Hi, our university and quality-control customers keep asking for a benchtop rotary evaporator with its own heating bath, where power brings flask and bath together and apart. They already have a vacuum pump, a chiller and hose of 8 mm bore. It should be a mid-priced machine, and we plan on 2,000 a year.

It has to take their 1 L flasks (131 mm across, NS 29/32 socket) and 1 L receivers (S35/20 cup), with up to 1 kg of liquid in each. The flask turns at anything from 25 to 250 rpm, and its slant is set by hand from level to 40°. At the usual slant of about 30° it should sit half under in the bath at work and 50 mm clear of the rim when parted. If the mains fails it must come out of the bath by itself, even with both flasks full. The bath holds 4 L of water or oil, goes to 160 °C, brings water from 20 to 60 °C in 15 minutes and comes away for emptying. Buyers compare cooling surface, so give them at least 1,300 cm². It should work down to 15 mbar absolute, and they want to draw in more liquid through a 4 mm tube while it runs.

Bench space is 800 mm wide, 550 mm deep and 1 m high, at any setting. Keep it under 20 kg dry. It runs from an ordinary 230 V socket and has to pass IEC 61010-1; expect spills and wiping with ethanol. Ethanol, acetone and dichloromethane go through it, so nothing that sample or vapour touches may be attacked. All the glass should come off for washing without tools.

The designer's answer:

## How far the flask has to travel

The pan is 234 mm wide inside at the rim and 135 mm deep, so it holds about 5.4 L to the brim. With 4 L in it and the flask half under, the liquid stands about 183 mm above the bench, 19 mm below the rim at 202 mm. A flask 50 mm clear of the rim has its underside at 252 mm. Half under, its underside is at about 118 mm. That asks for 134 mm of travel, and I take 150 mm.

## Lifting the head, not the bath

A jack under a fixed-height head is the other way to part flask and bath. It moves 4 L of oil at 160 °C, and even folded it raises the rim, and with it all the glass. So the bath stands on the bench on its own feet, joined to the machine by a plug, and the head moves.

The layout follows. The base reaches round the bath with a toe in front and one behind. The console stands at the front left, with the column behind it. The flask hangs to the right over the bath, the condenser and receiver to the left.

## Coming up without power

The head is estimated at 80 N dry. Two kilograms of liquid, coolant and hoses make it about 105 N. A motor-driven screw that locks itself would leave the flask in the hot bath. A counterweight must outweigh 105 N, so it adds over 10 kg to a 17.2 kg machine and breaks the 20 kg limit.

I use a damped gas spring that always pushes up, and a winch that pulls down. At the top the spring gives 150 N, less 20 N of friction and 105 N of weight: 25 N to spare. Pushed in, it gives 175 N, so the winch pulls at most 175 + 20 − 80 = 115 N. On a 12 mm drum with 1.2 mm rope that is 115 × 6.6 = 0.8 N·m, half of the stepper's 1.65 N·m. The motor holds the height by its current; when that goes, the spring unwinds the drum.

The carriage runs on two 16 mm hardened rods with ball bushings. If all 105 N hung at the glass axis, 221 mm in front of the rods, the moment would be 23 N·m: 23,000 / (2 × 402) = 29 MPa, and a bow of about 1 mm. With 12 mm rods the bow would be 3 mm.

An adjustable stop at the back of the hood ends the descent after about 28 to 148 mm. There it trips a limit switch, and 3 mm further it would land on the column.

## Setting the slant with one knob

The head turns on a 40 mm steel pivot in a slit aluminium clamp, with end stops at 0° and 45°. The worst moment comes with the head level and the flask empty: the condenser leans out and, with a full receiver, pulls with about 4 N·m. A hand torque of 2 N·m on the M8 spindle gives 2 / (0.2 × 0.008) = 1,250 N. At a friction of 0.15 that holds 2 × 0.15 × 1,250 × 0.02 = 7.5 N·m. The pivot is hollow, so the motor cable crosses the tilt along its axis.

## An upright condenser

A condenser in line with the glass shaft is simpler to blow. With the head level, a 400 mm body would reach 457 mm to the left; with 358 mm to the bath's right edge that is 815 mm, over the limit. The condenser therefore stands upright at 32° of slant, on an angled neck.

The receiver below it comes down beside the console. A console 112 mm wide at the top there would leave only about 2 mm at 30° of slant; a waist of 96 mm, 8 mm less on each side, leaves about 8 mm. A longer neck would also widen the gap, but it adds to the width and the clamp's load.

Two coils of 9 mm tube, one inside the other, have 5.2 m of length: π × 9 × 5,180 mm = 1,465 cm², before the riser is counted. The jacket is 85 mm across with a 2.5 mm wall. Full vacuum stresses it to 0.1 × 42.5 / 2.5 = 1.7 MPa.

## Turning glass under vacuum

Vapour has to pass through the middle of the drive, so the motor sits beside a hollow stainless hub. A toothed belt on 15 and 60 teeth gives 4:1; the motor runs at 1,120 rpm for 280 at the flask. Two 6006 bearings carry the hub. A full flask of 13 N, level, loads the front one with 13 × 255.5 / 23 = 144 N, which is little for its size.

A slit acetal sleeve, driven into the hub's cone by the lock ring, grips the 22 mm vapour tube. Vacuum pulls the tube inward with 0.1 × π × 11² = 38 N, so a bead in the sleeve sits in a groove of the glass. The groove is the tube's weakest section: 13 × 172 / 460 = 4.9 MPa in bending, against the 7 MPa commonly allowed for borosilicate. That leaves out the notch: the groove is drawn with sharp corners, and a notch factor above 1.4 breaks the limit. The corners must be rounded, the peak stress worked out and the tube tested with a full flask before release.

The lock ring has to come off for washing. A socket screw would ask for a key, so a knurled M4 screw secures the ring. Fingers give it 0.3 N·m, which presses it on the hub with 0.3 / (0.2 × 0.004) = 375 N. At a friction of 0.15 that holds 0.15 × 375 × 0.015 = 0.8 N·m, over twice the 0.3 N·m that ejecting the flask takes. The screw's head turns inside the barrel's 50 mm radius.

The seal is a PTFE lip with a garter spring, standing still on the turning glass. A weep hole drains what passes it before it reaches the bearings. A hollow stopcock at the far end leads liquid through a PTFE tube into the flask, and the feed cap beside it seals round a 4 mm tube.

## Heat below, mains above the spills

Heating 4 L by 40 °C takes 4 × 4.19 × 40 = 670 kJ, which 1,300 W delivers in 8.6 minutes without losses. With the 100 W supply the machine draws 1,400 W, or 6.1 A. The heater is a ring under the pan, with a thermostat at 220 °C and a thermal fuse. Three slim pillars inside the ring hold the pan down without touching the heater.

Inside the console the mains parts stand on a plinth 8 mm above the deck, so a spill runs round them. A foil overlay covers the keys, lamp and display.

## Making 2,000 a year

The base and drive housing are die-cast in A380, with draft and, in the base, ribs, and machined only at seats, mating faces and holes. Console, hood, head covers and bath shell are moulded in flame-retardant PBT; they need even walls, and openings that flare where steel shuts on steel. At about 0.5 kg less per litre, PC-ABS would save 0.7 kg on the 1.4 L of console, hood and covers, 0.5 kg of it on the head, but spilt acetone or dichloromethane would attack it. Column, carriage and pivot clamp are each one extruded section, sawn and machined. The hub, pivot and seal parts are turned. Brackets are laser-cut and folded. The pan is deep-drawn from 1 mm stainless and coated with PTFE. Glass is lathe-worked or mould-blown, with ground joints.

Bearings, bushings, gas spring, motors, belt, power supply, relay, heater and connectors are bought.

## Order of assembly

Rods, winch, gas spring and column go on the base, then the carriage and the electrics. The hood follows. The drive head is built on the bench and hung on the pivot. Console, panel and hood back close the machine. Vapour tube, seal, condenser and flasks come next; the bath is built separately and plugged in last.

## Check against the brief

- **Flasks, receivers, hose, 4 mm feed:** met, by NS 29/32, S35/20, barbs for 8 mm bore and the feed cap. That the vapour tube carries a flask with 1 kg in it is still to be shown (above).
- **25 to 250 rpm:** designed for up to 280; smooth running at the low end to be tested.
- **Level to 40°:** met, 0° to 45°, though near level the flask cannot reach the bath; the clamp's grip is to be tested.
- **Half under, 50 mm clear:** met at 32°, with 59 mm clear. At 30° the flask stops about 3 mm short of half under, and the receiver passes the console by about 8 mm, which a swivel of about 4° on its ball would use up. About 0.13 L more water makes up the 3 mm. Oil must not be topped up, as heating 4 L of it by 140 °C already adds about 4 × 0.0007 × 140 = 0.4 L. At 45° only 18 mm of clearance is left.
- **Rises without power:** 25 N in hand on paper, from which the stepper's detent must also come, with the gas spring's tolerance, ageing and loss in the cold (150 / 293 = 0.5 N per °C). These have to be added up, and a stronger spring chosen if they use up the 25 N; to be tested.
- **4 L:** met. **160 °C and 15 minutes:** to be tested, with the shell's floor temperature. **Comes away:** met, by its plug.
- **1,300 cm²:** met, over 1,465.
- **15 mbar:** to be tested.
- **Size:** met. Worst width is about 715 mm (level), height 900 mm (raised, 45°), depth about 470 mm.
- **Under 20 kg:** met, 17.2 kg.
- **230 V socket:** met. **IEC 61010-1:** missed as long as the winch can drive glass against pan or console (below); the rest is to be tested.
- **Solvents:** met. Sample and vapour touch only glass and fluoropolymers, and a perfluorinated grease for the ground joints comes with the machine. The hose barbs are of PFA, as vapour that passes the condenser would attack polypropylene at the vacuum outlet. The PBT mouldings and dial are to be splash-tested, and wiped with ethanol together with the foil and paint.
- **Glass off without tools:** met for flask, receiver and vapour tube, as the screw on the vapour tube's lock ring is turned by the fingers; that it holds the ring tight is to be tested. Not shown for the condenser: its union nut is fluted for the hand but also has holes for a pin spanner. If it doesn't seal and come loose by hand, it needs a larger grip.
- **Mid price:** not costed; bought parts, tooling, glass and assembly have to be priced at 2,000 a year.

The depth stop is the weak spot in use. It must be set again whenever slant or flask changes. At 45° the flask's shoulder meets the pan's rim after about 130 mm of descent. Below about 27° the receiver meets the console before the full travel is used, and with the head level and raised it hangs only about 44 mm above it. As the winch could then break full glass beside hot oil, an angle sensor on the pivot must make the control end each descent short of contact. The sensor's seat, its cable through the lift's hanging loop and the lowest safe height for every slant, also with the receiver swivelled, have to be worked out. The model below doesn't have the sensor yet, and this holds up its release.

design.py (build123d, millimetres) builds the pieces and their assembly, and ends with product, the parts list, where each made piece names the folder of its shop programs. Its other words: bodies: what moves as one, the first standing still; joins: how the copies of a body hold; joints: a tree, each at 0 in the pose drawn; after: joints that move first; stops: copies that meet at the end of a range; couples: gears, screws, belts and cables; followers: pushed along until they touch; springs: their two ends; cables: drawn only; order: each copy with the way it comes from, and how far; show: about six seconds of the product at work; along: threaded on before the wire is fixed; beside: lies by the product; bends: pressed aside as the other moves; yearly: how many are made in a year; spec: the ratings, loads, sizes and flows of such a product; harnesses: wires and cables with their ends, holds and runs, cut to length; fills: oil, gas, sand, potting or vacuum in a vessel, not drawn. Part 1 of 3:

FILE: design.py
"""Benchtop rotary evaporator with motor lift and heating bath."""
from functools import cache
from math import acos, asin, atan2, cos, degrees, pi, radians, sin, sqrt, tan

from build123d import *


# Base
FOOT_H, DECK, BASE_WALL, PAD, SOCKET_DEPTH = 7, 28, 3.5, 6.5, 14
BASE_PLAN = [(-83, -189, 18), (70, -196, 500), (217, -166, 14), (214, -122, 14), (76, -100, 70),
             (76, 140, 60), (214, 162, 14), (217, 204, 14), (90, 273, 40), (-83, 273, 18)]  # rear toe
BASE_RIBS, RIB_ENDS = [-135, -65, 20, 172, 213, 229], [(187, 215), (158, 231)]  # bosses fill the sharp corners where ribs meet the rear toe
# The mains parts stand on a cast plinth inside the console; what is spilt on the deck runs round it and off the edge
BAY, BAY_PLAN = DECK + 8, [(-63, -150, 8), (63, -150, 8), (63, 56, 8), (42, 56, 5), (42, 113, 8), (-63, 113, 8)]
BASE_FEET = [(-67, -165), (188, -147), (188, 185), (-67, 60), (-67, 255)]
# Console: rows of y, height, half width at the top; its waist lets the receiver pass
CONSOLE_ROWS = [(-180, 208, 42), (-116, 192, 46), (-50, 177, 47), (20, 168, 48), (70, 176, 57), (118, 204, 69)]
CONSOLE_HALF, CONSOLE_FRONT, CONSOLE_BACK, LEAN, WALL = 72, -177, 118, 20, 3
CORNER_R, ROOT_R, SHUT_OFF = WALL / 2, WALL / 4, 3  # mouldings: radii between walls and at ribs and bosses, and the lean where steel shuts on steel
CONSOLE_SCREWS = [(x, y) for y in (-170, 125.5) for x in (-36, 36)]
# Panel: across, and up the sloping face
KEYS = [(-20.5, 122), (20.5, 122), (-35, 40), (-20, 40), (20, 40), (35, 40)]
KEY_D, KEY_TRAVEL, DIAL, LAMP, LCD, LCD_WINDOW = 11, 0.3, (0, 40), (0, 122), (0, 81), (66, 54)
KEY_FOOT, KEY_FLOAT = -3.1, 0.4  # the float keeps a key from resting its switch shut
REBATE, FASCIA_T, OVERLAY_T, OVERLAY_HOLE, PANEL_BOARD, PCB = 1.5, 2, 0.125, 6.2, -9.5, 1.6
KEY_RELIEF_D, KEY_RELIEF_DEPTH = 18, 0.3  # round each key the overlay spans a recess, free of adhesive, so that a finger can flex it
PANEL_SCREWS = [(-41, 54), (41, 54), (-20, 136), (20, 136)]
PANEL_PLAN = [(-45, 31), (45, 31), (45, 58), (29, 142), (-29, 142), (-45, 58)]
# Electrics inside the console
BOARD_AT, BOARD_SIZE, BOARD_HOLES = (0, -65, BAY + 45), (120, 80), [(x, y) for x in (-55, 55) for y in (-25, 35)]
USB_Y, SUPPLY_AT, SUPPLY_SCREWS = 8, (0, -80), [(0, -40), (0, 40)]
RELAY_AT, RELAY_SCREWS = (35, 20), [(0, -23.75), (0, 23.75)]
CHASSIS_X, CHASSIS_Y, CHASSIS_W, CHASSIS_H, CHASSIS_T, WASHER_T = (-63, 42), 82, 62, 46, 1.5, 1.2
CHASSIS_SCREWS, EARTH, INLET_Z, INLET_CUT, GLAND_Y, GLAND_Z = [(-26, 99), (25, 62)], (-5, 60), BAY + 25, (47, 28), 92, BAY + 17
PANEL_NETS, DRIVE_NETS, LIFT_NETS = "+5V GND KEYS ENA ENB CS WR DATA LAMP", "+24V GND SPEED REV TACHO", "B2 B1 A1 A2"
# Lift: a gas spring (150 to 175 N, less 20 N of friction) raises the head, 80 N dry and 105 N with both flasks full, coolant and hoses;
# a winch draws it down with 115 N at most, 0.8 N m
STROKE, ROD_X, ROD_Y, ROD_D, BUSH_D, STRUT_D = 150, 48, 221, 16, 28, 19
CARRIAGE_Z, CARRIAGE_H, CARRIAGE_R, BOLT_X, HOOD_SCREW_X = 335, 70, 19, 16, 27
HOOD_SCREW_Z, BACK_SCREW_Z, CLIP_Z, CAP_SCREW_Z, CAP_JOINT_Y = 392, 372, 345, 560, 222
ROD_TOP, RODS = CARRIAGE_Z + CARRIAGE_H, [(-ROD_X, ROD_Y), (ROD_X, ROD_Y)]
COLUMN_PLAN = [(-66, 132, 6), (66, 132, 6), (76, 238, 10), (58, 258, 6), (-58, 258, 6), (-76, 238, 10)]
COLUMN_H, COLUMN_WALL, COLUMN_CLIP = 180, 2.5, (32, 196)
COLUMN_SCREWS = [(-60, 138), (60, 138), (-55, 252), (55, 252)]
COLUMN_TOP, COLUMN_BACK, TUNNEL_H = DECK + COLUMN_H, COLUMN_PLAN[3][1], 17
WINCH, WINCH_T, WINCH_HOLES, WINCH_SCREWS = (-8, 180, 67), 3, 47.14, [(16, 157), (16, 202)]
DRUM_R, ROPE_D = 6, 1.2  # the rope is a limp HMPE braid of 1.5 kN, on a drum of ten times its size
DEPTH_Z, DEPTH_RANGE, DEPTH_W, DEPTH_H, DEPTH_T, DEPTH_SCREW = COLUMN_TOP + STROKE + 1, 120, 24, 30, 2, 14
DEPTH_FOOT, DEPTH_TAB, DEPTH_TAB_W, DEPTH_NUT = 19, 7, 5, 6.4
SWITCH_Z, SWITCH_T, SWITCH_PITCH = COLUMN_TOP - 14, 6.4, 9.5
# Hood: its outline from the front, and its face as rows of y and z
HOOD_LOW, HOOD_TOP, HOOD_HALF, HOOD_SEAM, HOOD_BACK = 200, 620, 86, 248, 271
HOOD_FACE = [(120, 190), (120, 366, 10), (176, 398, 14), (177, 525, 330), (206, 630)]
# Tilt pivot
PIVOT_Z, TILT, TILT_RANGE, KNOB_X, KNOB_Y, KNOB_Z, KNOB_R = 452, 32, (0, 45), 89, 197, 501, 21.5
PIVOT_D, PIVOT_Y, CLAMP_Y, CLAMP_L, EAR_X, SLIT, STOP_R = 40, 168, 184, 54, 14, 3, 31
PIVOT_END, PIVOT_SCREW_R, CABLE_BORE, SPIGOT_D = CLAMP_Y + CLAMP_L + 0.4, 13.5, 14, 18
# Drive head: lengths run along the glass axis, from the pivot toward the flask
BARREL_R, BARREL_HALF, NECK_R, POD_Y, COVER_WALL = 50, 41, 40, (84, 128, 174), 2.5
BARREL_STEP, NECK_BLEND = (48, -35), 4
COVER_SCREWS, THUMB, THUMB_SEAT = [(2, -41), (-108, 126), (40, 150)], (-22, 43), -48
COVER_MOUNTS, MOUNT_SEAT = [(0, 64), (0, 146)], 26.3  # two screws hold the lower cover on the drive housing
BEARINGS, BEARING_W, BEARING_D, HUB_D, HUB_END = (-26, -3), 13, 55, 30, 66  # 6006
BEARING_SEAT, BEARING_FLOAT = BEARING_D + 0.02, 0.2  # H7: the outer rings slide in by hand, and retaining compound keeps them from creeping
FLOOR, HOUSING_ENDS, FLANGE_SCREW_R, MOTOR_HOLES = 10, (-28, 14), 36.5, 31
MOTOR_Y, BELT_AT, BELT_W, PULLEY_R = 111.2, 18, 9, (28.25, 6.8)  # belt 339-3M on 60 and 15 teeth
BELT_TAKE_UP = 2  # the motor slides this far each way in slots: in to fit the belt, out to tension it
# Hub lock: a flush button under the barrel pushes a pin into the hub, to hold it while the lock ring is turned
LOCK_AT, LOCK_D, LOCK_TRAVEL, LOCK_DEPTH, LOCK_SEATS, LOCK_SPRING, BUTTON_D, COLLAR_R = -8, 6, 4, 2.6, (31, 42, 43.5), (8, 0.6), 13, 18
UNION_THREAD, SEAL_SEAT, SEAL_T, FLANGE_R, FLANGE_T = 64, -53, 4, 25, 8
RING_AT, RING_R, RING_FLUTES, RING_SCREW, EJECTOR_THREAD = (44, 57), 37.5, 40, 51, 39
# Glass
TUBE_R, TUBE_END, JOINT, JOINT_L, JOINT_R = 11, -88, 98, 32, 14.6  # NS 29/32; the tube ends inside the condenser's neck, clear of the coil's drips
TUBE_LEAD = [(TUBE_R - 0.8, TUBE_END), (TUBE_R, TUBE_END + 3)]  # leads through the O-ring and the seal's lip
TUBE_GROOVE = [(TUBE_R, 61), (TUBE_R - 0.7, 62.5), (TUBE_R - 0.7, 64.5), (TUBE_R, 66)]  # the clamp sleeve's bead snaps into it
FLASK_R, FLASK_AT, RECEIVER_DROP, GLASS = 65.5, 236, 104, 2
CONDENSER_X, JACKET_R, JACKET_WALL, JACKET_TOP, STRAP_Z = -127, 42.5, 2.5, 879, 705
BALL_Z, BALL_R, CUP_R = 432, 17.5, 21  # S35/20
COCK, COCK_L, COCK_R, FEED_AT, FEED_L = -263, 38, 9.4, -245, 42  # NS 19/38
SPOUT_R, SPOUT_END, FEED_TUBE = 3.2, COCK + COCK_L + 32, (7, 6)
FEED_SPAN = (SPOUT_END - 15, JOINT + JOINT_L + 15)  # the feed tube, stretched onto the spout, runs through the vapour tube into the flask
JOINT_TAPER, COCK_TAPER = ([(r, z), (r - long / 20, z + long)] for r, z, long in ((JOINT_R, JOINT, JOINT_L), (COCK_R, COCK, COCK_L)))
PORT_Z, PORT_IN, PORT_END, BARB_KNEE, BARB_BEND = (570, 824, 853), 38.5, 77, 16, 30  # GL14
COIL_D, COIL_WALL, COIL_PITCH, COIL_BEND, INNER_R = 9, 1.2, 15, 13.5, 21.5
OUTER_R = COIL_BEND * (1 + sqrt(2))
LEAD_ANGLE = degrees(acos(COIL_BEND / (COIL_BEND + INNER_R)))
LEAD_Y = COIL_BEND * tan(radians(LEAD_ANGLE))
CROSS_L = sqrt((OUTER_R - COIL_BEND) ** 2 - (INNER_R - COIL_BEND) ** 2)
CROSS_ANGLE = degrees(atan2(CROSS_L, INNER_R - COIL_BEND))
INNER_TURNS, INNER_START = 15.2, 180 - LEAD_ANGLE
OUTER_START = (INNER_START + 360 * INNER_TURNS + CROSS_ANGLE) % 360
OUTER_TURNS = 15 + (315 - OUTER_START) / 360
RISER_Z = (INNER_TURNS - OUTER_TURNS) * COIL_PITCH
RISER_H = PORT_Z[1] - PORT_Z[0] - RISER_Z
# Condenser support
STAY_D, SLEEVE_D, SLEEVE_BORE, SLEEVE_Z, STAY_Z, STRIP_W, STRIP_T = 8, 16, 7.4, (593, 692), (435, 741), 20, 2
STAY = (CONDENSER_X + sqrt((JACKET_R + SLEEVE_D / 2) ** 2 - THUMB[1] ** 2), THUMB[1])
STRIP_KNEE = (THUMB_SEAT + (PIVOT_Z - STAY_Z[0]) * cos(radians(TILT))) / sin(radians(TILT))
STRIP_LEG = THUMB[0] - STRIP_KNEE * cos(radians(TILT)) - (PIVOT_Z - STAY_Z[0]) * sin(radians(TILT))
# Pinch clamp, about the ball's centre
FORK_T, FORK_SLOT, FORK_PIN, FORK_SCREW_Y, FORK_HALF = 2, 14.5, (-34, -5), -52, (13.3, 11)  # the hinge is as wide as its bends need
FORK_Z = (5, -sqrt(CUP_R ** 2 - FORK_SLOT ** 2))
FORK_GAP, FORK_SPRING = FORK_Z[0] - FORK_Z[1], (10.5, 1.1)
UPPER_FORK, LOWER_FORK = (FORK_HALF[0], FORK_Z[0] - FORK_PIN[1], 0), (FORK_HALF[1], FORK_PIN[1] - FORK_Z[1], 5.4)
# Bath
BATH_AT, BATH_TURN, BATH_FOOT, BATH_FEET = (205, 9), -10, 8, 150
RIM_Z, RIM_H, RIM_HALF, SHELL_Z, SHELL_HALF, SHELL_DRAFT = 202, 15, 151, 190, 126, 2.2
PAN_R, PAN_FLOOR, PAN_T, LIP_INSET = (117, 110), 67, 1, 2.4
PAN_EDGE = 0.4  # the rim's cut edge is polished round, as the bath is lifted by it
STUD_R, HEATER_H, PROBE_X, BATH_SOCKET_Z = 60, 10, 9, 36
PILLAR_R, PILLAR_FLATS = 24, 8  # slim pillars stand on the pan inside the heater's ring, so that little heat reaches the shell
HEATER_Z = PAN_FLOOR - PAN_T - HEATER_H

# Frames
TO_X, TO_Y, FROM_X, FROM_Y, DOWN = Rot(Y=90), Rot(X=-90), Rot(Y=-90), Rot(X=90), Rot(X=180)
HEAD = Pos(0, 0, PIVOT_Z) * Rot(Y=TILT)
AXIS = HEAD * TO_X
PIVOT = HEAD * TO_Y
PANEL = Pos(0, CONSOLE_FRONT, DECK) * Rot(X=90 - LEAN)
CONDENSER = Pos(CONDENSER_X, 0, 0)
COIL = CONDENSER * Pos(Z=PORT_Z[0])
NECK = CONDENSER.inverse() * AXIS
FEED = NECK * Pos(Z=FEED_AT) * TO_X
GUTTER = Pos(Z=475) * Rot(Y=71)
LOCK = Pos(Z=LOCK_AT) * TO_X
PORTS = [Pos(Z=z) * TO_Y for z in PORT_Z]
NOZZLES = [CONDENSER * at * Pos(Z=PORT_END) for at in PORTS]
BALL = CONDENSER * Pos(Z=BALL_Z)
KNOB = Pos(0, KNOB_Y, KNOB_Z) * TO_X
DRUM = Pos(WINCH) * TO_X
DEPTH = Pos(0, HOOD_BACK - WALL, DEPTH_Z)
DEPTH_KNOB = Pos(0, HOOD_BACK, DEPTH_Z + DEPTH_SCREW) * TO_Y
SWITCH = Pos(0, COLUMN_BACK - COLUMN_WALL, SWITCH_Z) * FROM_Y
PLUNGER = Pos(0, COLUMN_BACK - COLUMN_WALL - SWITCH_T / 2, COLUMN_TOP)
BATH = Pos(BATH_AT) * Rot(Z=BATH_TURN)
BATH_SOCKET = Pos(0, SHELL_HALF - 1 - (SHELL_Z - BATH_SOCKET_Z) * tan(radians(SHELL_DRAFT)), BATH_SOCKET_Z) * TO_Y
CLIPS = [Pos(-HOOD_SCREW_X, ROD_Y + CARRIAGE_R, CLIP_Z) * TO_Y * Rot(Z=180), Pos(COLUMN_CLIP[0], COLUMN_BACK - COLUMN_WALL, COLUMN_CLIP[1]) * FROM_Y]
BARB_LEG = Pos(Z=BARB_KNEE) * Rot(X=-BARB_BEND)
HERE, CUT, KEEP = Location(), Mode.SUBTRACT, Mode.INTERSECT


def outline(points):
    """A face through points (x, y). Two more numbers: reached by an arc through them. One more: the corner's radius."""
    with BuildSketch() as sketch:
        with BuildLine():
            for a, b in zip(points[-1:] + points, points):
                if len(b) > 3:
                    ThreePointArc(a[:2], b[2:4], b[:2])
                else:
                    Line(a[:2], b[:2])
        make_face()
        for p in points:
            if len(p) % 2:
                fillet(sketch.vertices().sort_by_distance((*p[:2], 0))[0], p[-1])
    return sketch.face()


def turned(points, at=HERE, mode=Mode.ADD):
    """Revolves a section of (radius, height)."""
    add(at * Solid.revolve(Plane.XZ * outline(points), 360, Axis.Z), mode=mode)


def filled(profile):
    """A profile closed to its axis."""
    return [(0, profile[0][1])] * bool(profile[0][0]) + profile + [(0, profile[-1][1])] * bool(profile[-1][0])


def rod(d, start, end, at=HERE, mode=Mode.ADD, draft=0):
    """A round boss or hole, d across at its start and narrowing by the draft."""
    turned([(0, start), (d / 2, start), (d / 2 - abs(end - start) * tan(radians(draft)), end), (0, end)], at, mode)


def drilled(d, depth, mouth):
    """A blind hole with its drill point, against the frame's z."""
    turned(filled([(0, -depth - 0.3 * d), (d / 2, -depth), (d / 2, 0)]), mouth, CUT)


def prism(face, start, end, at=HERE, mode=Mode.ADD, draft=0):
    """Extrudes a face from one height to another, narrowing by the draft."""
    way = (0, 0, abs(end - start))
    solid = Solid.extrude_taper(face, way, draft) if draft else Solid.extrude(face, way)
    add(at * Pos(Z=start) * (solid if end > start else solid.mirror(Plane.XY)), mode=mode)


def oblong(w, h, r=0, x=0, y=0):
    return outline([(x + i * w / 2, y + j * h / 2, r)[:3 if r else 2] for i, j in ((-1, -1), (1, -1), (1, 1), (-1, 1))])


def polar(r, angle):
    return r * cos(radians(angle)), r * sin(radians(angle))


def circle_of(r, count, start=0):
    return [polar(r, start + 360 * k / count) for k in range(count)]


def radial(r, angle, z):
    """A frame on a cylinder, with its z pointing outward."""
    return Rot(Z=angle) * Pos(r, 0, z) * TO_X


def square_of(side):
    return [(x * side / 2, y * side / 2) for x in (-1, 1) for y in (-1, 1)]


def egg(r0, r1, span):
    """The hull of a circle at the origin and another further along x."""
    angle = degrees(acos((r0 - r1) / span))
    (x0, y0), (x1, y1) = polar(r0, angle), polar(r1, angle)
    return outline([(x0, y0), (x0, -y0, -r0, 0), (span + x1, -y1), (span + x1, y1, span + r1, 0)])


def fluted(r, depth, count, share=0.5):
    """A grip: a circle with round flutes that take a share of its rim."""
    step, points = 360 / count, []
    for a in ((k + (1 - share) / 2) * step for k in range(count)):
        points += [(*polar(r, a), *polar(r, a - step * (1 - share) / 2)), (*polar(r, a + step * share), *polar(r - depth, a + step * share / 2))]
    return outline(points)


def facing(part, way):
    """The edges of the largest flat face that looks that way."""
    return max((f for f in part.faces().filter_by(GeomType.PLANE) if f.normal_at().dot(Vector(way)) > 0.9), key=lambda f: f.area).edges()


def meeting(part, *bodies):
    """The edges that lie on the skins of all these bodies."""
    skins = [Compound(body.shells()) for body in bodies]
    return [e for e in part.edges() if all(skin.distance_to(e @ 0.5) < 0.01 for skin in skins)]


def make_ring(outside, bore, start, end):
    with BuildPart() as p:
        turned([(bore / 2, start), (outside / 2, start), (outside / 2, end), (bore / 2, end)])
    return p.part


# ---- Base and console
def moved(points, by):
    return [(x + by[0], y + by[1]) for x, y in points]


BASE_TAPPED = {(3, BAY): moved(BOARD_HOLES, BOARD_AT), (4, BAY): CHASSIS_SCREWS + [EARTH] + moved(RELAY_SCREWS, RELAY_AT),
               (4, DECK): WINCH_SCREWS, (6, DECK): [(0, ROD_Y)]}
BASE_DRILLED = {3.4: moved(SUPPLY_SCREWS, SUPPLY_AT), 9: RODS}


def plinth(inset):
    plan = outline(BAY_PLAN)
    with BuildPart() as p:
        prism(Face(plan.outer_wire().offset_2d(-inset)) if inset else plan, DECK - inset - 1, BAY - inset, draft=4)
        fillet(facing(p, (0, 0, 1)), 1.5)
    return p.part


def base_casting():
    plan, under = outline(BASE_PLAN), DECK - BASE_WALL
    with BuildPart() as room:
        prism(Face(plan.outer_wire().offset_2d(-BASE_WALL)), FOOT_H, under, draft=1.5)
        fillet(facing(room, (0, 0, 1)), 2)
        add(plinth(BASE_WALL))
        rib = outline([(-0.9, FOOT_H + 2), (0.9, FOOT_H + 2), (1.9, BAY), (-1.9, BAY)])
        for at in [Pos(x, 0) * FROM_Y for x, _ in RODS] + [Pos(0, y) * Rot(Z=90) * FROM_Y for y in BASE_RIBS]:
            prism(rib, -300, 300, at, CUT)
        with Locations(*RODS):
            rod(ROD_D + 9, DECK, FOOT_H + 2, mode=CUT, draft=2)
        with Locations(*RIB_ENDS):
            rod(10, DECK, FOOT_H + 2, mode=CUT, draft=2)
        for (_, level), holes in BASE_TAPPED.items():
            with Locations(*holes):
                rod(12, level - BASE_WALL, level - PAD, mode=CUT, draft=10)
        with Locations(*BASE_FEET):
            rod(9.5, under, FOOT_H, mode=CUT, draft=1.5)
    with BuildPart() as p:
        prism(plan, FOOT_H, DECK, draft=1)
        fillet(facing(p, (0, 0, 1)), 4)
        add(plinth(0))
        add(room.part, mode=CUT)
        with Locations(*RODS):
            rod(ROD_D - 1, DECK, DECK - SOCKET_DEPTH + 0.5, mode=CUT, draft=2)
        for d, places in ((4.2, CONSOLE_SCREWS), (5.7, COLUMN_SCREWS)):
            with Locations(*places):
                rod(d, DECK, under, mode=CUT, draft=2)
    return p.part


def make_base():
    with BuildPart() as p:
        add(base_casting())
        for d, holes in [*((d, holes) for (d, _), holes in BASE_TAPPED.items()), *BASE_DRILLED.items()]:
            with Locations(*holes):
                rod(d, FOOT_H, BAY, mode=CUT)
        with Locations(*RODS):
            rod(ROD_D, DECK - SOCKET_DEPTH, DECK, mode=CUT)
        with Locations(*BASE_FEET):
            rod(4, FOOT_H, FOOT_H + 10, mode=CUT)
    return p.part


@cache
def console_body(inset):
    with BuildPart() as p:
        sections = []
        for y, high, half in CONSOLE_ROWS:
            foot, top, z = CONSOLE_HALF - inset, half - inset, high - inset
            waist, r = (0.68 * foot + 0.32 * top, (DECK + z) / 2), 8 - inset
            sections.append(Plane.XZ.offset(-y) * outline([(foot, DECK - 5), (top, z - 2, *waist, r), (-top, z - 2, 0, z, r), (-foot, DECK - 5, -waist[0], waist[1])]))
        loft(sections)
        split(bisect_by=Plane(PANEL).offset(-inset), keep=Keep.BOTTOM)
        split(bisect_by=Plane(Pos(0, CONSOLE_BACK - 0.5 - inset, DECK) * Rot(X=-89.3)), keep=Keep.BOTTOM)
        fillet([e for e in facing(p, (0, -1, 0)) if e.center().Z > DECK], 5 - inset)
        fillet([e for e in facing(p, (0, 1, 0)) if e.center().Z > DECK], CORNER_R)
        # The low tunnel leads the cables under the hood into the column
        prism(oblong(100 - 2 * inset, 22 - 2 * inset, 4 - inset, y=CONSOLE_BACK + 2.5), DECK, DECK + TUNNEL_H + 4 - inset, draft=1)
        split(bisect_by=Plane.XY.offset(DECK))
        fillet([e for e in facing(p, (0, 1, 0)) if DECK + 1 < e.center().Z < DECK + 2 * TUNNEL_H], CORNER_R)
    return p.part


@cache
def console_notches():
    """Open at the bottom, for the inlet, the bath's cable and the harnesses; the chassis closes the first two from behind."""
    with BuildPart() as p:
        for half, high, at in ((28, INLET_Z + 19 - DECK, Pos(-55, CHASSIS_Y) * Rot(Z=-90)), (4, GLAND_Z + 4.5 - DECK, Pos(55, GLAND_Y) * Rot(Z=90)),
                               (26, TUNNEL_H, Pos(0, CONSOLE_BACK + 8) * Rot(Z=180))):
            foot = half + high * tan(radians(SHUT_OFF))
            prism(outline([(-foot, DECK), (foot, DECK), (half, DECK + high, 3), (-half, DECK + high, 3)]), 0, 25, at * FROM_Y)
    return p.part


def fascia_plan(inset):
    low, high, r = 23 + inset, 160 - inset, 7 - inset
    return outline([(56 - inset, low, r), (33 - inset, high, 47 - inset, 92, r), (inset - 33, high, r), (inset - 56, low, inset - 47, 92, r)])


def console_window():
    with BuildPart() as p:
        for inset, deep in ((-0.5, REBATE), (3.5, WALL)):
            extrude(PANEL * Pos(0, 0.3, -deep) * fascia_plan(inset), 110, dir=(0, -1, 0))
    return p.part


USB_PLAN = oblong(16, 18, 2)
USB_HOLE = Pos(0, BOARD_AT[1] + USB_Y, BOARD_AT[2] + 7) * FROM_X


def make_console():
    with BuildPart() as bosses:
        with Locations(*CONSOLE_SCREWS):
            rod(8, DECK + 40, DECK, draft=0.6)
        add(console_body(WALL / 2), mode=KEEP)
    with BuildPart() as p:
        add(console_body(0))
        add(console_body(WALL), mode=CUT)
        add(bosses.part)
        for at, deep in zip(CONSOLE_SCREWS, (11, 11, 18, 18)):
            rod(2.9, DECK, DECK + deep, Pos(at), CUT, 0.6)
        add(console_notches(), mode=CUT)
        add(console_window(), mode=CUT)
        prism(USB_PLAN, 60, 80, USB_HOLE, CUT)
    return p.part


def make_fascia():
    with BuildPart() as p:
        with BuildSketch(Plane.XY.offset(-REBATE)):
            add(fascia_plan(0))
            for d, places in ((KEY_D, KEYS), (9, [DIAL]), (3.3, [LAMP])):
                with Locations(*places):
                    Circle(d / 2, mode=CUT)
            add(oblong(*LCD_WINDOW, 1, *LCD), mode=CUT)
        extrude(amount=FASCIA_T)
        with Locations(*KEYS):
            rod(KEY_RELIEF_D, 0, -KEY_RELIEF_DEPTH, Pos(Z=FASCIA_T - REBATE), CUT, 45)
        with Locations(*PANEL_SCREWS):
            rod(6.2, -REBATE, PANEL_BOARD, draft=1)
            rod(2.4, PANEL_BOARD, -REBATE, mode=CUT, draft=0.6)
    return p.part


def make_overlay():
    """Self-adhesive foil that seals the window, the lamp and the keys, which are pressed through it."""
    with BuildPart() as p:
        prism(fascia_plan(0.2), 0, OVERLAY_T)
        rod(OVERLAY_HOLE, 0, OVERLAY_T, Pos(DIAL), CUT)
    return p.part


KEY_TOP = FASCIA_T - REBATE - 0.1


def make_key():
    r, top = KEY_D / 2 - 0.25, -REBATE - KEY_FLOAT
    with BuildPart() as p:
        turned([(0, KEY_TOP), (r - 0.1, KEY_TOP, 0.6), (r, top), (r + 1.2, top), (r + 1.2, KEY_FOOT), (r - 1.2, KEY_FOOT),
                (r - 1.3, KEY_TOP - 1.5), (1.2, KEY_TOP - 1.5), (1.1, PANEL_BOARD + 5), (0, PANEL_BOARD + 5)])
    return p.part


D_SHAFT = [(2.6, 1.5), (-2.6, 1.5, 0, -3)]  # 6 mm shaft with a flat at 4.5


def make_dial():
    with BuildPart() as p:
        prism(fluted(7.5, 0.4, 18), 1.5, 10, draft=1)
        turned([(4.2, 1.5), (6, 1.5), (5.8, 8), (4.4, 8)], mode=CUT)
        prism(outline(D_SHAFT).scale(0.99), 1.5, 8, mode=CUT)
        for angle, r in ((90, 1.5), (210, 3), (330, 3)):  # ribs that crush on the shaft
            prism(outline([(r, 0.4), (r - 0.2, 0), (r, -0.4)]), 4, 8, Rot(Z=angle))
    return p.part


def make_board(plan, holes, slots=()):
    with BuildPart() as p:
        prism(plan, 0, PCB)
        with Locations(*holes):
            rod(3.2, 0, PCB, mode=CUT)
        for at in slots:
            prism(oblong(2.8, 1.5, 0.7, *at), 0, PCB, mode=CUT)
    return p.part


def make_chassis():
    (left, right), t = CHASSIS_X, CHASSIS_T
    with BuildPart() as p:
        section = outline([(left, CHASSIS_H), (left, 0, 2 * t), (right, 0, 2 * t), (right, CHASSIS_H),
                           (right - t, CHASSIS_H), (right - t, t, t), (left + t, t, t), (left + t, CHASSIS_H)])
        prism(section, -CHASSIS_W / 2, CHASSIS_W / 2, Pos(0, CHASSIS_Y) * FROM_Y)
        prism(oblong(*INLET_CUT[::-1]), left, left + t, Pos(0, CHASSIS_Y, INLET_Z - BAY) * TO_X, CUT)
        rod(16.4, right - t, right, Pos(0, GLAND_Y, GLAND_Z - BAY) * TO_X, CUT)
        with Locations(*CHASSIS_SCREWS, EARTH):
            rod(4.5, 0, t, mode=CUT)
    return p.part


# ---- Lift
COLUMN_NOTCH, SWITCH_SCREWS = (50, TUNNEL_H), [(-SWITCH_PITCH / 2, 0), (SWITCH_PITCH / 2, 0)]
COLUMN_HOLES = [(4.5, *COLUMN_CLIP)] + [(2.4, x, SWITCH_Z) for x, _ in SWITCH_SCREWS]


def column_section():
    with BuildSketch() as s:
        add(outline(COLUMN_PLAN))
        offset(amount=-COLUMN_WALL, mode=CUT)
        with Locations(*COLUMN_SCREWS):
            Circle(5)
            Circle(2.1, mode=CUT)
    return s.face()


def make_column():
    with BuildPart() as p:
        prism(column_section(), 0, COLUMN_H)
        with Locations(*COLUMN_SCREWS):
            rod(5, 0, 16, mode=CUT)
        prism(oblong(COLUMN_NOTCH[0], 10, y=COLUMN_PLAN[0][1]), 0, COLUMN_NOTCH[1], mode=CUT)
        for d, x, z in COLUMN_HOLES:
            rod(d, ROD_Y, HOOD_BACK, Pos(x, 0, z - DECK) * TO_Y, CUT)
    return p.part


DRUM_Z, DRUM_BED, DRUM_FLANGE, DRUM_SCREW, ROPE_HOLE = (4, 26), (7, 15), 12, 20, (0, DRUM_R + 1.5)
ROPE = (WINCH[0] + sum(DRUM_BED) / 2, WINCH[1] + DRUM_R + ROPE_D / 2)
CARRIAGE_BOLTS = [(-BOLT_X, ROD_Y), (BOLT_X, ROD_Y)]
CARRIAGE_TAPPED = [(-HOOD_SCREW_X, BACK_SCREW_Z), (HOOD_SCREW_X, BACK_SCREW_Z), (-HOOD_SCREW_X, CLIP_Z)]
HOOD_SCREWS, CAP_SCREWS = ([(x, z) for x in (-HOOD_SCREW_X, HOOD_SCREW_X)] for z in (HOOD_SCREW_Z, CAP_SCREW_Z))


def carriage_section(bore=BUSH_D):
    with BuildSketch() as s:
        with Locations((0, ROD_Y)):
            SlotCenterToCenter(2 * ROD_X, 2 * CARRIAGE_R)
            Circle(STRUT_D / 2 + 0.75, mode=CUT)
        add(oblong(10, 28, 4, ROPE[0], ROPE[1] + 9))
        with Locations(*RODS):
            Circle(bore / 2, mode=CUT)
        with Locations(*CARRIAGE_BOLTS):
            Circle(3.3, mode=CUT)
    return s.face()


def make_carriage():
    back = ROD_Y + CARRIAGE_R
    with BuildPart() as p:
        prism(carriage_section(), CARRIAGE_Z, ROD_TOP)
        rod(4, CARRIAGE_Z, CARRIAGE_Z + 12, Pos(ROPE), CUT)
        for x, z in HOOD_SCREWS:
            rod(4.5, ROD_Y - CARRIAGE_R, back, Pos(x, 0, z) * TO_Y, CUT)
        for x, z in CARRIAGE_TAPPED:
            rod(4, back - 12, back, Pos(x, 0, z) * TO_Y, CUT)
    return p.part


def clamp_section(bore=PIVOT_D):
    """The collar that holds the pivot, about the pivot's axis."""
    foot, top = ROD_TOP - PIVOT_Z, KNOB_Z - PIVOT_Z + 10
    half = [(26, foot, 2), (26, 13, 10), (EAR_X, 35, 10), (EAR_X, top, 3)]
    with BuildSketch() as s:
        add(outline([(0, foot)] + half + [(0, top)]))
        mirror(about=Plane.YZ)
        Circle(bore / 2, mode=CUT)
    return s.face()


def make_pivot_clamp():
    foot = ROD_TOP - PIVOT_Z
    with BuildPart() as p:
        prism(clamp_section(), -CLAMP_Y - CLAMP_L, -CLAMP_Y, FROM_Y)
        prism(oblong(SLIT, CLAMP_L, y=CLAMP_Y + CLAMP_L / 2), 0, 60, mode=CUT)
        rod(8, -EAR_X, 0, Pos(Z=-PIVOT_Z) * KNOB, CUT)
        rod(8.5, 0, EAR_X, Pos(Z=-PIVOT_Z) * KNOB, CUT)
        with Locations(*CARRIAGE_BOLTS, (0, ROD_Y)):
            rod(6, foot, foot + 15, mode=CUT)
        rod(5, CLAMP_Y + CLAMP_L - 8, CLAMP_Y + CLAMP_L, Pos(Z=-STOP_R) * TO_Y, CUT)
    return p.part


PIVOT_SCREWS = circle_of(PIVOT_SCREW_R, 3, 180)
PIVOT_SHAPE = [(PIVOT_D / 2 - 1, PIVOT_END), (PIVOT_D / 2 - 0.03, PIVOT_END - 1), (PIVOT_D / 2 - 0.03, CLAMP_Y + 3),
               (PIVOT_D / 2 - 0.5, CLAMP_Y + 3), (PIVOT_D / 2 - 0.5, CLAMP_Y), (22, CLAMP_Y), (22, PIVOT_Y)]
PIVOT_SPIGOT = [(SPIGOT_D / 2 - 0.1, PIVOT_Y), (SPIGOT_D / 2 - 0.1, PIVOT_Y - 3.5), (SPIGOT_D / 2 - 0.6, PIVOT_Y - 4)]  # centres the drive housing


def make_pivot():
    with BuildPart() as p:
        turned(PIVOT_SHAPE + PIVOT_SPIGOT + [(CABLE_BORE / 2, PIVOT_SPIGOT[-1][1]), (CABLE_BORE / 2, PIVOT_END)])
        with Locations(*PIVOT_SCREWS):
            rod(5.5, PIVOT_Y, PIVOT_END, mode=CUT)
    return p.part


def stop_plate_plan():
    """A washer behind the clamp; its two horns meet the stop screw's head at the ends of the tilt."""
    head = degrees(asin(4.25 / STOP_R))
    a, b = 90 - TILT_RANGE[1] - head, 90 - TILT_RANGE[0] + head
    with BuildSketch() as s:
        add(outline([polar(25, a), (*polar(25, b), *polar(25, (a + b) / 2)), (*polar(36, b), 1), (*polar(36, b + 18), 1), polar(25, b + 28),
                     (*polar(25, a - 28), *polar(25, 250)), (*polar(36, a - 18), 1), (*polar(36, a), 1)]))
        Circle(CABLE_BORE / 2, mode=CUT)
        with Locations(*PIVOT_SCREWS):
            Circle(2.75, mode=CUT)
    return s.face()


def make_stop_plate():
    with BuildPart() as p:
        prism(stop_plate_plan(), 0, 3)
    return p.part


SPINDLE_TIP = [(3.2, -EAR_X), (4, 0.8 - EAR_X), (4, EAR_X), (6, EAR_X)]
SPINDLE_TAIL = [(6, KNOB_X - 3), (4.6, KNOB_X - 3), (4, KNOB_X - 2.4), (4, KNOB_X + 10), (3.5, KNOB_X + 11)]


def make_spindle():
    with BuildPart() as p:
        turned(filled(SPINDLE_TIP + SPINDLE_TAIL))
    return p.part


def make_tilt_knob():
    with BuildPart() as p:
        prism(fluted(KNOB_R, 3.2, 8, 0.6), 0, 14, draft=1)
        fillet(facing(p, (0, 0, 1)), 1.5)
        turned([(9.8, 0), (15.5, 0), (15.2, 11, 1), (10.1, 11, 1)], mode=CUT)
        rod(19.6, 0, -10, draft=3)
        rod(13, -10, -3, mode=CUT, draft=2)
        add(Pos(Z=-KNOB_X) * make_spindle(), mode=CUT)
    return p.part


WINCH_Y, WINCH_TOE = (WINCH[1] - 30, WINCH[1] + 30), 25


def winch_plate(low):
    """The upright of the winch bracket, as y and z."""
    (front, back), top = WINCH_Y, WINCH[2] + 31
    with BuildSketch() as s:
        add(outline([(front, low), (back, low), (back, top, 5), (front, top, 5)]))
        with Locations(WINCH[1:]):
            Circle(19.25, mode=CUT)
            with Locations(*square_of(WINCH_HOLES)):
                Circle(2.25, mode=CUT)
    return s.face()


def make_winch_bracket():
    x, t = WINCH[0], WINCH_T
    with BuildPart() as p:
        prism(outline([(x, DECK + 7), (x, DECK, 2 * t), (WINCH_TOE, DECK), (WINCH_TOE, DECK + t), (x + t, DECK + t, t), (x + t, DECK + 7)]), -WINCH_Y[1], -WINCH_Y[0], FROM_Y)
        prism(winch_plate(DECK + 7), x, x + t, Plane.YZ.location)
        with Locations(*WINCH_SCREWS):
            rod(4.5, DECK, DECK + t, mode=CUT)
    return p.part


def make_drum():
    with BuildPart() as p:
        rod(2 * DRUM_FLANGE, *DRUM_Z)
        add(make_ring(2 * DRUM_FLANGE, 2 * DRUM_R, *DRUM_BED), mode=CUT)
        rod(8, *DRUM_Z, mode=CUT)
        rod(4, 0, DRUM_FLANGE, Pos(Z=DRUM_SCREW) * FROM_X, CUT)
        rod(2, DRUM_BED[1], DRUM_Z[1], Pos(ROPE_HOLE), CUT)  # the rope is knotted behind this hole, and two turns stay on the drum
    return p.part


def hood_outline(inset, top_inset, rise=0):
    half, top = HOOD_HALF - inset, HOOD_TOP - top_inset
    return outline([(half, HOOD_LOW + rise), (half, 410), (half - 30, top - 5, half - 8.4, 519.5, 10), (30 - half, top - 5, 0, top, 10),
                    (-half, 410, 8.4 - half, 519.5), (-half, HOOD_LOW + rise)])


@cache
def hood_body(inset, drop=0):
    rows = [(y + inset, z - inset / 2, *r) for y, z, *r in HOOD_FACE]
    with BuildPart() as face:
        side = outline(rows + [(HOOD_BACK, rows[-1][1]), (HOOD_BACK, rows[0][1])])
        loft([Plane.YZ.offset(x) * Pos(X=crown) * side for x, crown in ((-95, 8), (0, 0), (95, 8))])
    with BuildPart() as p:
        loft([Plane.XZ.offset(-HOOD_SEAM) * hood_outline(inset, inset, -drop), Plane.XZ.offset(-115) * hood_outline(inset + 13, inset + 3, 2)], ruled=True)
        sides = p.part
        add(face.part, mode=KEEP)
        fillet([e for e in meeting(p, sides, face.part) if not inset or e.center().Z > HOOD_LOW + 10], CORNER_R if inset else 3)
    return p.part


def make_hood(knob_hole=True):
    seats = [(Pos(x, y, z) * FROM_Y, deep) for places, y, deep in ((HOOD_SCREWS, ROD_Y - CARRIAGE_R, 30), (CAP_SCREWS, CAP_JOINT_Y, 32)) for x, z in places]
    with BuildPart() as bosses:
        for at, _ in seats:
            rod(9.6, 50, 0, at, draft=0.6)
        add(hood_body(WALL / 2), mode=KEEP)
    with BuildPart() as p:
        add(hood_body(0))
        add(hood_body(WALL), mode=CUT)
        add(bosses.part)
        fillet(meeting(p, bosses.part, hood_body(WALL)), ROOT_R)
        for at, deep in seats:
            rod(3.5, 0, deep, at, CUT, 0.5)
        rod(48, CLAMP_Y, PIVOT_Y, PIVOT, CUT)
        if knob_hole:
            rod(14, 60, HOOD_HALF, KNOB, CUT)
    return p.part


BACK_WELLS = [Pos(x, y, z) * TO_Y for places, y in ((CARRIAGE_TAPPED[:2], ROD_Y + CARRIAGE_R), (CAP_SCREWS, CAP_JOINT_Y)) for x, z in places]


def back_body(inset):
    with BuildPart() as p:
        loft([Plane.XZ.offset(-y) * hood_outline(i, i, (y - HOOD_SEAM) * tan(radians(SHUT_OFF))) for y, i in ((HOOD_SEAM, inset), (HOOD_SEAM + 2.5 - inset / 2, inset + 0.05), (HOOD_BACK - inset, 18 + inset / 2))], ruled=True)
        if inset:
            fillet([e for e in p.edges() if abs((e @ 0).Y - (e @ 1).Y) < 0.01 and e.center().Y > HOOD_SEAM + 0.5 and e.center().Z > HOOD_LOW + 10], CORNER_R)
    return p.part


def make_hood_back():
    with BuildPart() as p:
        add(back_body(0))
        add(back_body(WALL), mode=CUT)
        for at in BACK_WELLS:
            deep = HOOD_BACK - at.position.Y
            rod(15, deep, 0, at, draft=1)
            fillet(facing(p, (0, -1, 0)).sort_by_distance(at.position)[0], ROOT_R)
            rod(10.5, deep, WALL, at, CUT, 1)
            rod(4.5, 0, WALL, at, CUT)
        low = DEPTH_SCREW - DEPTH_RANGE - 2.5
        prism(oblong(DEPTH_TAB_W + 0.6, DEPTH_H - low, y=(DEPTH_H + low) / 2), -WALL, 0, DEPTH * FROM_Y, CUT)
    return p.part


def make_depth_stop():
    """Its foot reaches over the column; its tab runs in the slot of the hood's back and points out the setting."""
    t, high = DEPTH_T, DEPTH_H
    with BuildPart() as p:
        section = outline([(-DEPTH_FOOT, 0), (0, 0, 2 * t), (0, high - t, t), (DEPTH_TAB, high - t), (DEPTH_TAB, high), (-t, high, 2 * t), (-t, t, t), (-DEPTH_FOOT, t)])
        prism(section, -DEPTH_W / 2, DEPTH_W / 2, Plane.YZ.location)
        for side in (-1, 1):
            prism(oblong(DEPTH_W, 20, x=side * (DEPTH_W + DEPTH_TAB_W) / 2), high - 3 * t, high, mode=CUT)
        rod(DEPTH_NUT, -t, 0, Pos(Z=DEPTH_SCREW) * TO_Y, CUT)
    return p.part


# ---- Drive head
FLANGE_SCREWS = circle_of(FLANGE_SCREW_R, 3, 90)
MOTOR_SCREWS = moved(square_of(MOTOR_HOLES), (0, MOTOR_Y))
ARM_HALF, ARM_EDGE, MOTOR_PILOT, SEAT_LEAD, SPOT_FACE = 27, -21, 22.5, 0.6, 13


def housing_casting(stock=0.5):
    (mouth, back), room = HOUSING_ENDS, ARM_HALF - 3
    with BuildPart() as p:
        prism(outline([(-ARM_HALF, 0), (ARM_HALF, 0), (ARM_HALF, PIVOT_Y + 1, 4), (-ARM_HALF, PIVOT_Y + 1, 4)]), back, ARM_EDGE, draft=1)
        rod(BEARING_D + 10, back, mouth - stock, draft=1)
        prism(outline([(-room, 22, 2.5), (room, 22, 0, 32.5, 2.5), (room, PIVOT_Y - 5.5, 3), (-room, PIVOT_Y - 5.5, 3)]), ARM_EDGE, FLOOR, mode=CUT, draft=1.2)
        for _, y in COVER_MOUNTS:
            prism(oblong(5.4, 10, 2, room - 1, y), FLOOR, -7, draft=2)
        for d, places in ((MOTOR_PILOT, [(0, MOTOR_Y)]), (3.4, MOTOR_SCREWS)):
            for at in places:
                prism(egg(d / 2 + 0.25, d / 2 + 0.25, 2 * BELT_TAKE_UP), FLOOR, back, Pos(at) * Rot(Z=90) * Pos(X=-BELT_TAKE_UP), CUT, 3.5)
        with PolarLocations(0, 3, 90):
            prism(egg(5.5, 4.8, FLANGE_SCREW_R), back, mouth - stock, draft=1)
            rod(5, back, mouth + 17, Pos(FLANGE_SCREW_R - 3.5, 0), CUT, 1.5)
        rod(BEARING_D - 0.8, mouth - stock, FLOOR - stock, mode=CUT, draft=1)
        rod(48, FLOOR - stock, back, mode=CUT, draft=3)
    return p.part


def make_drive_housing():
    mouth, back = HOUSING_ENDS
    with BuildPart() as p:
        add(housing_casting())
        split(bisect_by=Plane.XY.offset(mouth))
        split(bisect_by=Plane.XZ.offset(-PIVOT_Y))
        rod(BEARING_SEAT, mouth, FLOOR, mode=CUT)
        rod(BEARING_SEAT + 2 * SEAT_LEAD, mouth, mouth + 2, mode=CUT, draft=45)
        with Locations(*FLANGE_SCREWS):
            rod(4, mouth, mouth + 12, mode=CUT)
        for d, seat, (z, y) in [(LOCK_D, LOCK_SEATS[0], (LOCK_AT, 0))] + [(4, MOUNT_SEAT, at) for at in COVER_MOUNTS]:
            turned(filled([(d / 2, 18), (d / 2, seat), (SPOT_FACE / 2, seat), (SPOT_FACE / 2, 35)]), Pos(0, y, z) * TO_X, CUT)
        for d, at in [(SPIGOT_D, (0, 0))] + [(5, at) for at in PIVOT_SCREWS]:
            rod(d, PIVOT_Y - 8, PIVOT_Y, FROM_X * TO_Y * Pos(at), CUT)
    return p.part


HUB_SEAT, HUB_FREE = HUB_D / 2 + 0.006, HUB_D / 2 - 0.02
HUB_NOSE = [(14, HUB_END), (HUB_FREE, HUB_END - 1), (HUB_FREE, 56), (13.9, 56), (13.9, 53), (HUB_FREE, 53), (HUB_FREE, FLOOR + 2),
            (HUB_SEAT, FLOOR), (HUB_SEAT, BEARINGS[1]), (COLLAR_R, BEARINGS[1])]
HUB_TAIL = [(COLLAR_R, BEARINGS[0] + BEARING_W), (HUB_SEAT, BEARINGS[0] + BEARING_W), (HUB_SEAT, BEARINGS[0] + 1), (14.5, BEARINGS[0])]
HUB_BORE = [(11.25, BEARINGS[0]), (11.25, HUB_END - 12), (12.45, HUB_END)]
HUB_GROOVE = (25.3, -22.4, -19.6)  # its O-ring, squeezed 17 %, centres the tube's far end
LOCK_HOLES = [radial(COLLAR_R, angle, LOCK_AT) for angle in range(0, 360, 90)]


def make_hub():
    with BuildPart() as p:
        turned(HUB_NOSE + HUB_TAIL + HUB_BORE)
        rod(*HUB_GROOVE, mode=CUT)
        for mouth in LOCK_HOLES:
            drilled(LOCK_D + 0.2, LOCK_DEPTH, mouth)
    return p.part


BUTTON_PIN = [(2.45, COLLAR_R + 1), (LOCK_D / 2 - 0.08, COLLAR_R + 1.5), (LOCK_D / 2 - 0.08, LOCK_SEATS[1]), (8, LOCK_SEATS[1])]
BUTTON_HEAD = [(8, LOCK_SEATS[2]), (BUTTON_D / 2, LOCK_SEATS[2]), (BUTTON_D / 2, BARREL_R - 0.5), (BUTTON_D / 2 - 0.5, BARREL_R)]


def make_lock_button():
    with BuildPart() as p:
        turned(filled(BUTTON_PIN + BUTTON_HEAD))
    return p.part


SLEEVE_END, GRIP_BORE = HUB_END + 6, TUBE_R - 0.02
SLEEVE_SHAPE = [(11.85, HUB_END - 6), (12.65, HUB_END + 2), (12.65, SLEEVE_END)]
SLEEVE_BEAD = [(r + GRIP_BORE - TUBE_R, z) for r, z in TUBE_GROOVE]


def make_clamp_sleeve():  # slit, so that it springs over the tube; the hub's cone closes it on the glass and keeps its bead in the groove
    with BuildPart() as p:
        turned(SLEEVE_SHAPE + [(GRIP_BORE, SLEEVE_END), *SLEEVE_BEAD[::-1], (GRIP_BORE, HUB_END - 6)])
        prism(oblong(10, SLIT, x=TUBE_R), HUB_END - 6, SLEEVE_END, mode=CUT)
    return p.part


RING_NOSE = 82
RING_SHAPE = [(18.5, RING_NOSE), (EJECTOR_THREAD / 2, RING_NOSE - 1), (EJECTOR_THREAD / 2, 61), (18.1, 61), (18.1, RING_AT[1]), (RING_R, RING_AT[1]), (RING_R, RING_AT[0])]
RING_BORE = [(15.2, RING_AT[0]), (15.2, 55), (15, 55), (15, 68), (15.2, 68), (15.2, SLEEVE_END), (11.5, SLEEVE_END), (11.5, RING_NOSE)]


def make_lock_ring():
    with BuildPart() as p:
        turned(RING_SHAPE + RING_BORE)
        with Locations(*circle_of(RING_R + 1, RING_FLUTES, 180 / RING_FLUTES)):
            rod(4, *RING_AT, mode=CUT)
        rod(4, 0, RING_R + 1, Pos(Z=RING_SCREW) * FROM_Y, CUT)
    return p.part


def make_ejector():
    with BuildPart() as p:
        prism(fluted(23.3, 0.9, 36, 0.6), RING_AT[1], 73, draft=0.6)
        rod(44.5, 73, 85, draft=1)
        fillet(facing(p, (0, 0, 1)), 1)
        rod(EJECTOR_THREAD, RING_AT[1], RING_NOSE + 0.5, mode=CUT)
        rod(33, RING_NOSE, 85, mode=CUT)
    return p.part


FLANGE_SHAPE = [(UNION_THREAD / 2 - 1.3, -64), (UNION_THREAD / 2, -62.7), (UNION_THREAD / 2, -33), (42, -33), (42, HOUSING_ENDS[0])]
FLANGE_SPIGOT = [(BEARING_D / 2 - 0.05, HOUSING_ENDS[0]), (BEARING_D / 2 - 0.05, BEARINGS[0] - BEARING_FLOAT)]
FLANGE_BORE = [(24, BEARINGS[0] - BEARING_FLOAT), (24, -31), (16, -31), (16, -43), (19, -43), (19, SEAL_SEAT), (FLANGE_R + 0.5, SEAL_SEAT), (FLANGE_R + 0.5, -64)]
WEEP = (3, 14, radial(UNION_THREAD / 2, 0, -44.7))  # what passes the seal drains here, before it reaches the bearings


def make_seal_flange():
    with BuildPart() as p:
        turned(FLANGE_SHAPE + FLANGE_SPIGOT + FLANGE_BORE)
        with Locations(*FLANGE_SCREWS):
            rod(4.5, -33, HOUSING_ENDS[0], mode=CUT)
        drilled(*WEEP)
    return p.part


GLASS_FACE = SEAL_SEAT - SEAL_T
SEAL_SKIN, SEAL_GRIP, LIP_END, LIP_R = 1, 0.3, GLASS_FACE + 7, 11.9
# The spring ring passes between the glass flange and the nut's thread, and closes on a collar of the neck
RING_COIL, NECK_COLLAR_R, NUT_SEAT, NUT_FLOOR = 5.5, 21.5, -70.1, -72.5
SEAL_BORE = [(TUBE_R + 1.2, GLASS_FACE), (TUBE_R - SEAL_GRIP, LIP_END)]
SEAL_SHAPE = [(LIP_R + 0.6, LIP_END), (LIP_R + 0.6, LIP_END - 0.6), (LIP_R, LIP_END - 0.6), (LIP_R, LIP_END - 2.6),
              (LIP_R + 1, GLASS_FACE + SEAL_SKIN), (FLANGE_R + 0.3, GLASS_FACE + SEAL_SKIN), (FLANGE_R + 0.3, GLASS_FACE)]


def make_seal():  # a garter spring keeps the lip on the tube; an O-ring, squeezed 14 %, presses the rim on the condenser
    with BuildPart() as p:
        turned(SEAL_SHAPE + SEAL_BORE)
    return p.part


NUT_HOLES = [radial(35, angle, -73) for angle in range(0, 360, 90)]  # for a pin spanner

def make_union_nut():
    with BuildPart() as p:
        prism(fluted(37, 1.5, 16, 0.35), -55, -77, draft=1)
        for at in NUT_HOLES:
            rod(3.5, 0, 3, at, CUT)
        turned(filled([(FLANGE_R + 2.5, NUT_SEAT), (FLANGE_R + 4.5, NUT_FLOOR), (UNION_THREAD / 2, NUT_FLOOR), (UNION_THREAD / 2, -55)]), mode=CUT)
        rod(2 * FLANGE_R + 1.5, NUT_SEAT, -77, mode=CUT, draft=2)
    return p.part


@cache
def head_body(inset):
    """Barrel, neck and motor pod; the flat ends lean in toward +z for draft."""
    with BuildPart() as barrel:
        r, band, step = BARREL_R - inset, BARREL_STEP[0] - inset, BARREL_STEP[1] + 0.7 * inset
        turned(filled([(band, -50), (band, step, 1.2), (r, step + 1, 1.2), (r, 50)]), TO_X)
        for side in (1, -1):
            split(bisect_by=Plane(Pos(side * (BARREL_HALF - inset), 0) * Rot(Y=side * 89)), keep=Keep.BOTTOM)
        fillet(facing(barrel, (1, 0, 0)) + facing(barrel, (-1, 0, 0)), 4 - inset)
    with BuildPart() as p:
        loft([Pos(-3, y) * Rot(X=90 + lean) * Rot(Z=180) * egg(60 - less - inset, 43 - less - inset, 82)
              for y, less, lean in zip((POD_Y[0] + inset, POD_Y[1], POD_Y[2] - inset), (3, 0, 4), (-1, 0, 1))])
        fillet(facing(p, (0, -1, 0)) + facing(p, (0, 1, 0)), 7 - inset)
        rod(2 * (NECK_R - inset), 28, POD_Y[0] + 10, Rot(Y=90) * TO_Y)
        fillet(facing(p, (0, -1, 0)).sort_by_distance((0, POD_Y[0], 0))[0], NECK_BLEND + inset)
        neck = p.part
        add(barrel.part)
        if not inset:
            fillet(meeting(p, neck, barrel.part), CORNER_R)
    return p.part


@cache
def cover_openings():
    """Half rounds for flange, hub and pivot, which flare toward the seam."""
    with BuildPart() as p:
        for r, wall, angle in ((UNION_THREAD / 2 + 0.5, BARREL_HALF, -90), (HUB_D / 2 + 2, BARREL_HALF, 90), (PIVOT_SHAPE[-1][0] + 0.5, POD_Y[2], 180)):
            (x, z), foot, at = polar(r, SHUT_OFF), r / cos(radians(SHUT_OFF)), Rot(Z=angle) * FROM_Y * Pos(Z=wall)
            prism(outline([(foot, 0), (x, z), (-x, z, 0, r), (-foot, 0)]), -5, 5, at)
            rod(3 * r, 3, 10, at * Rot(X=-SHUT_OFF), CUT)
    return p.part


def cover_shell(boss):
    with BuildPart() as bosses:
        with Locations(*COVER_SCREWS):
            rod(boss + 1.2, 57, 0, draft=0.6)
        add(head_body(COVER_WALL / 2), mode=KEEP)
    with BuildPart() as p:
        add(head_body(0))
        add(head_body(COVER_WALL), mode=CUT)
        split(bisect_by=Plane.XY)
        add(bosses.part)
        fillet(meeting(p, bosses.part, head_body(COVER_WALL)), ROOT_R)
        add(cover_openings(), mode=CUT)
    return p.part


def make_upper_cover():
    with BuildPart() as p:
        add(cover_shell(7))
        for at, deep in zip(COVER_SCREWS, (24, 32.5, 35.5)):
            rod(4.2, 0, 3, Pos(at), CUT)
            rod(2.95, 3, deep, Pos(at), CUT, 0.5)
    return p.part
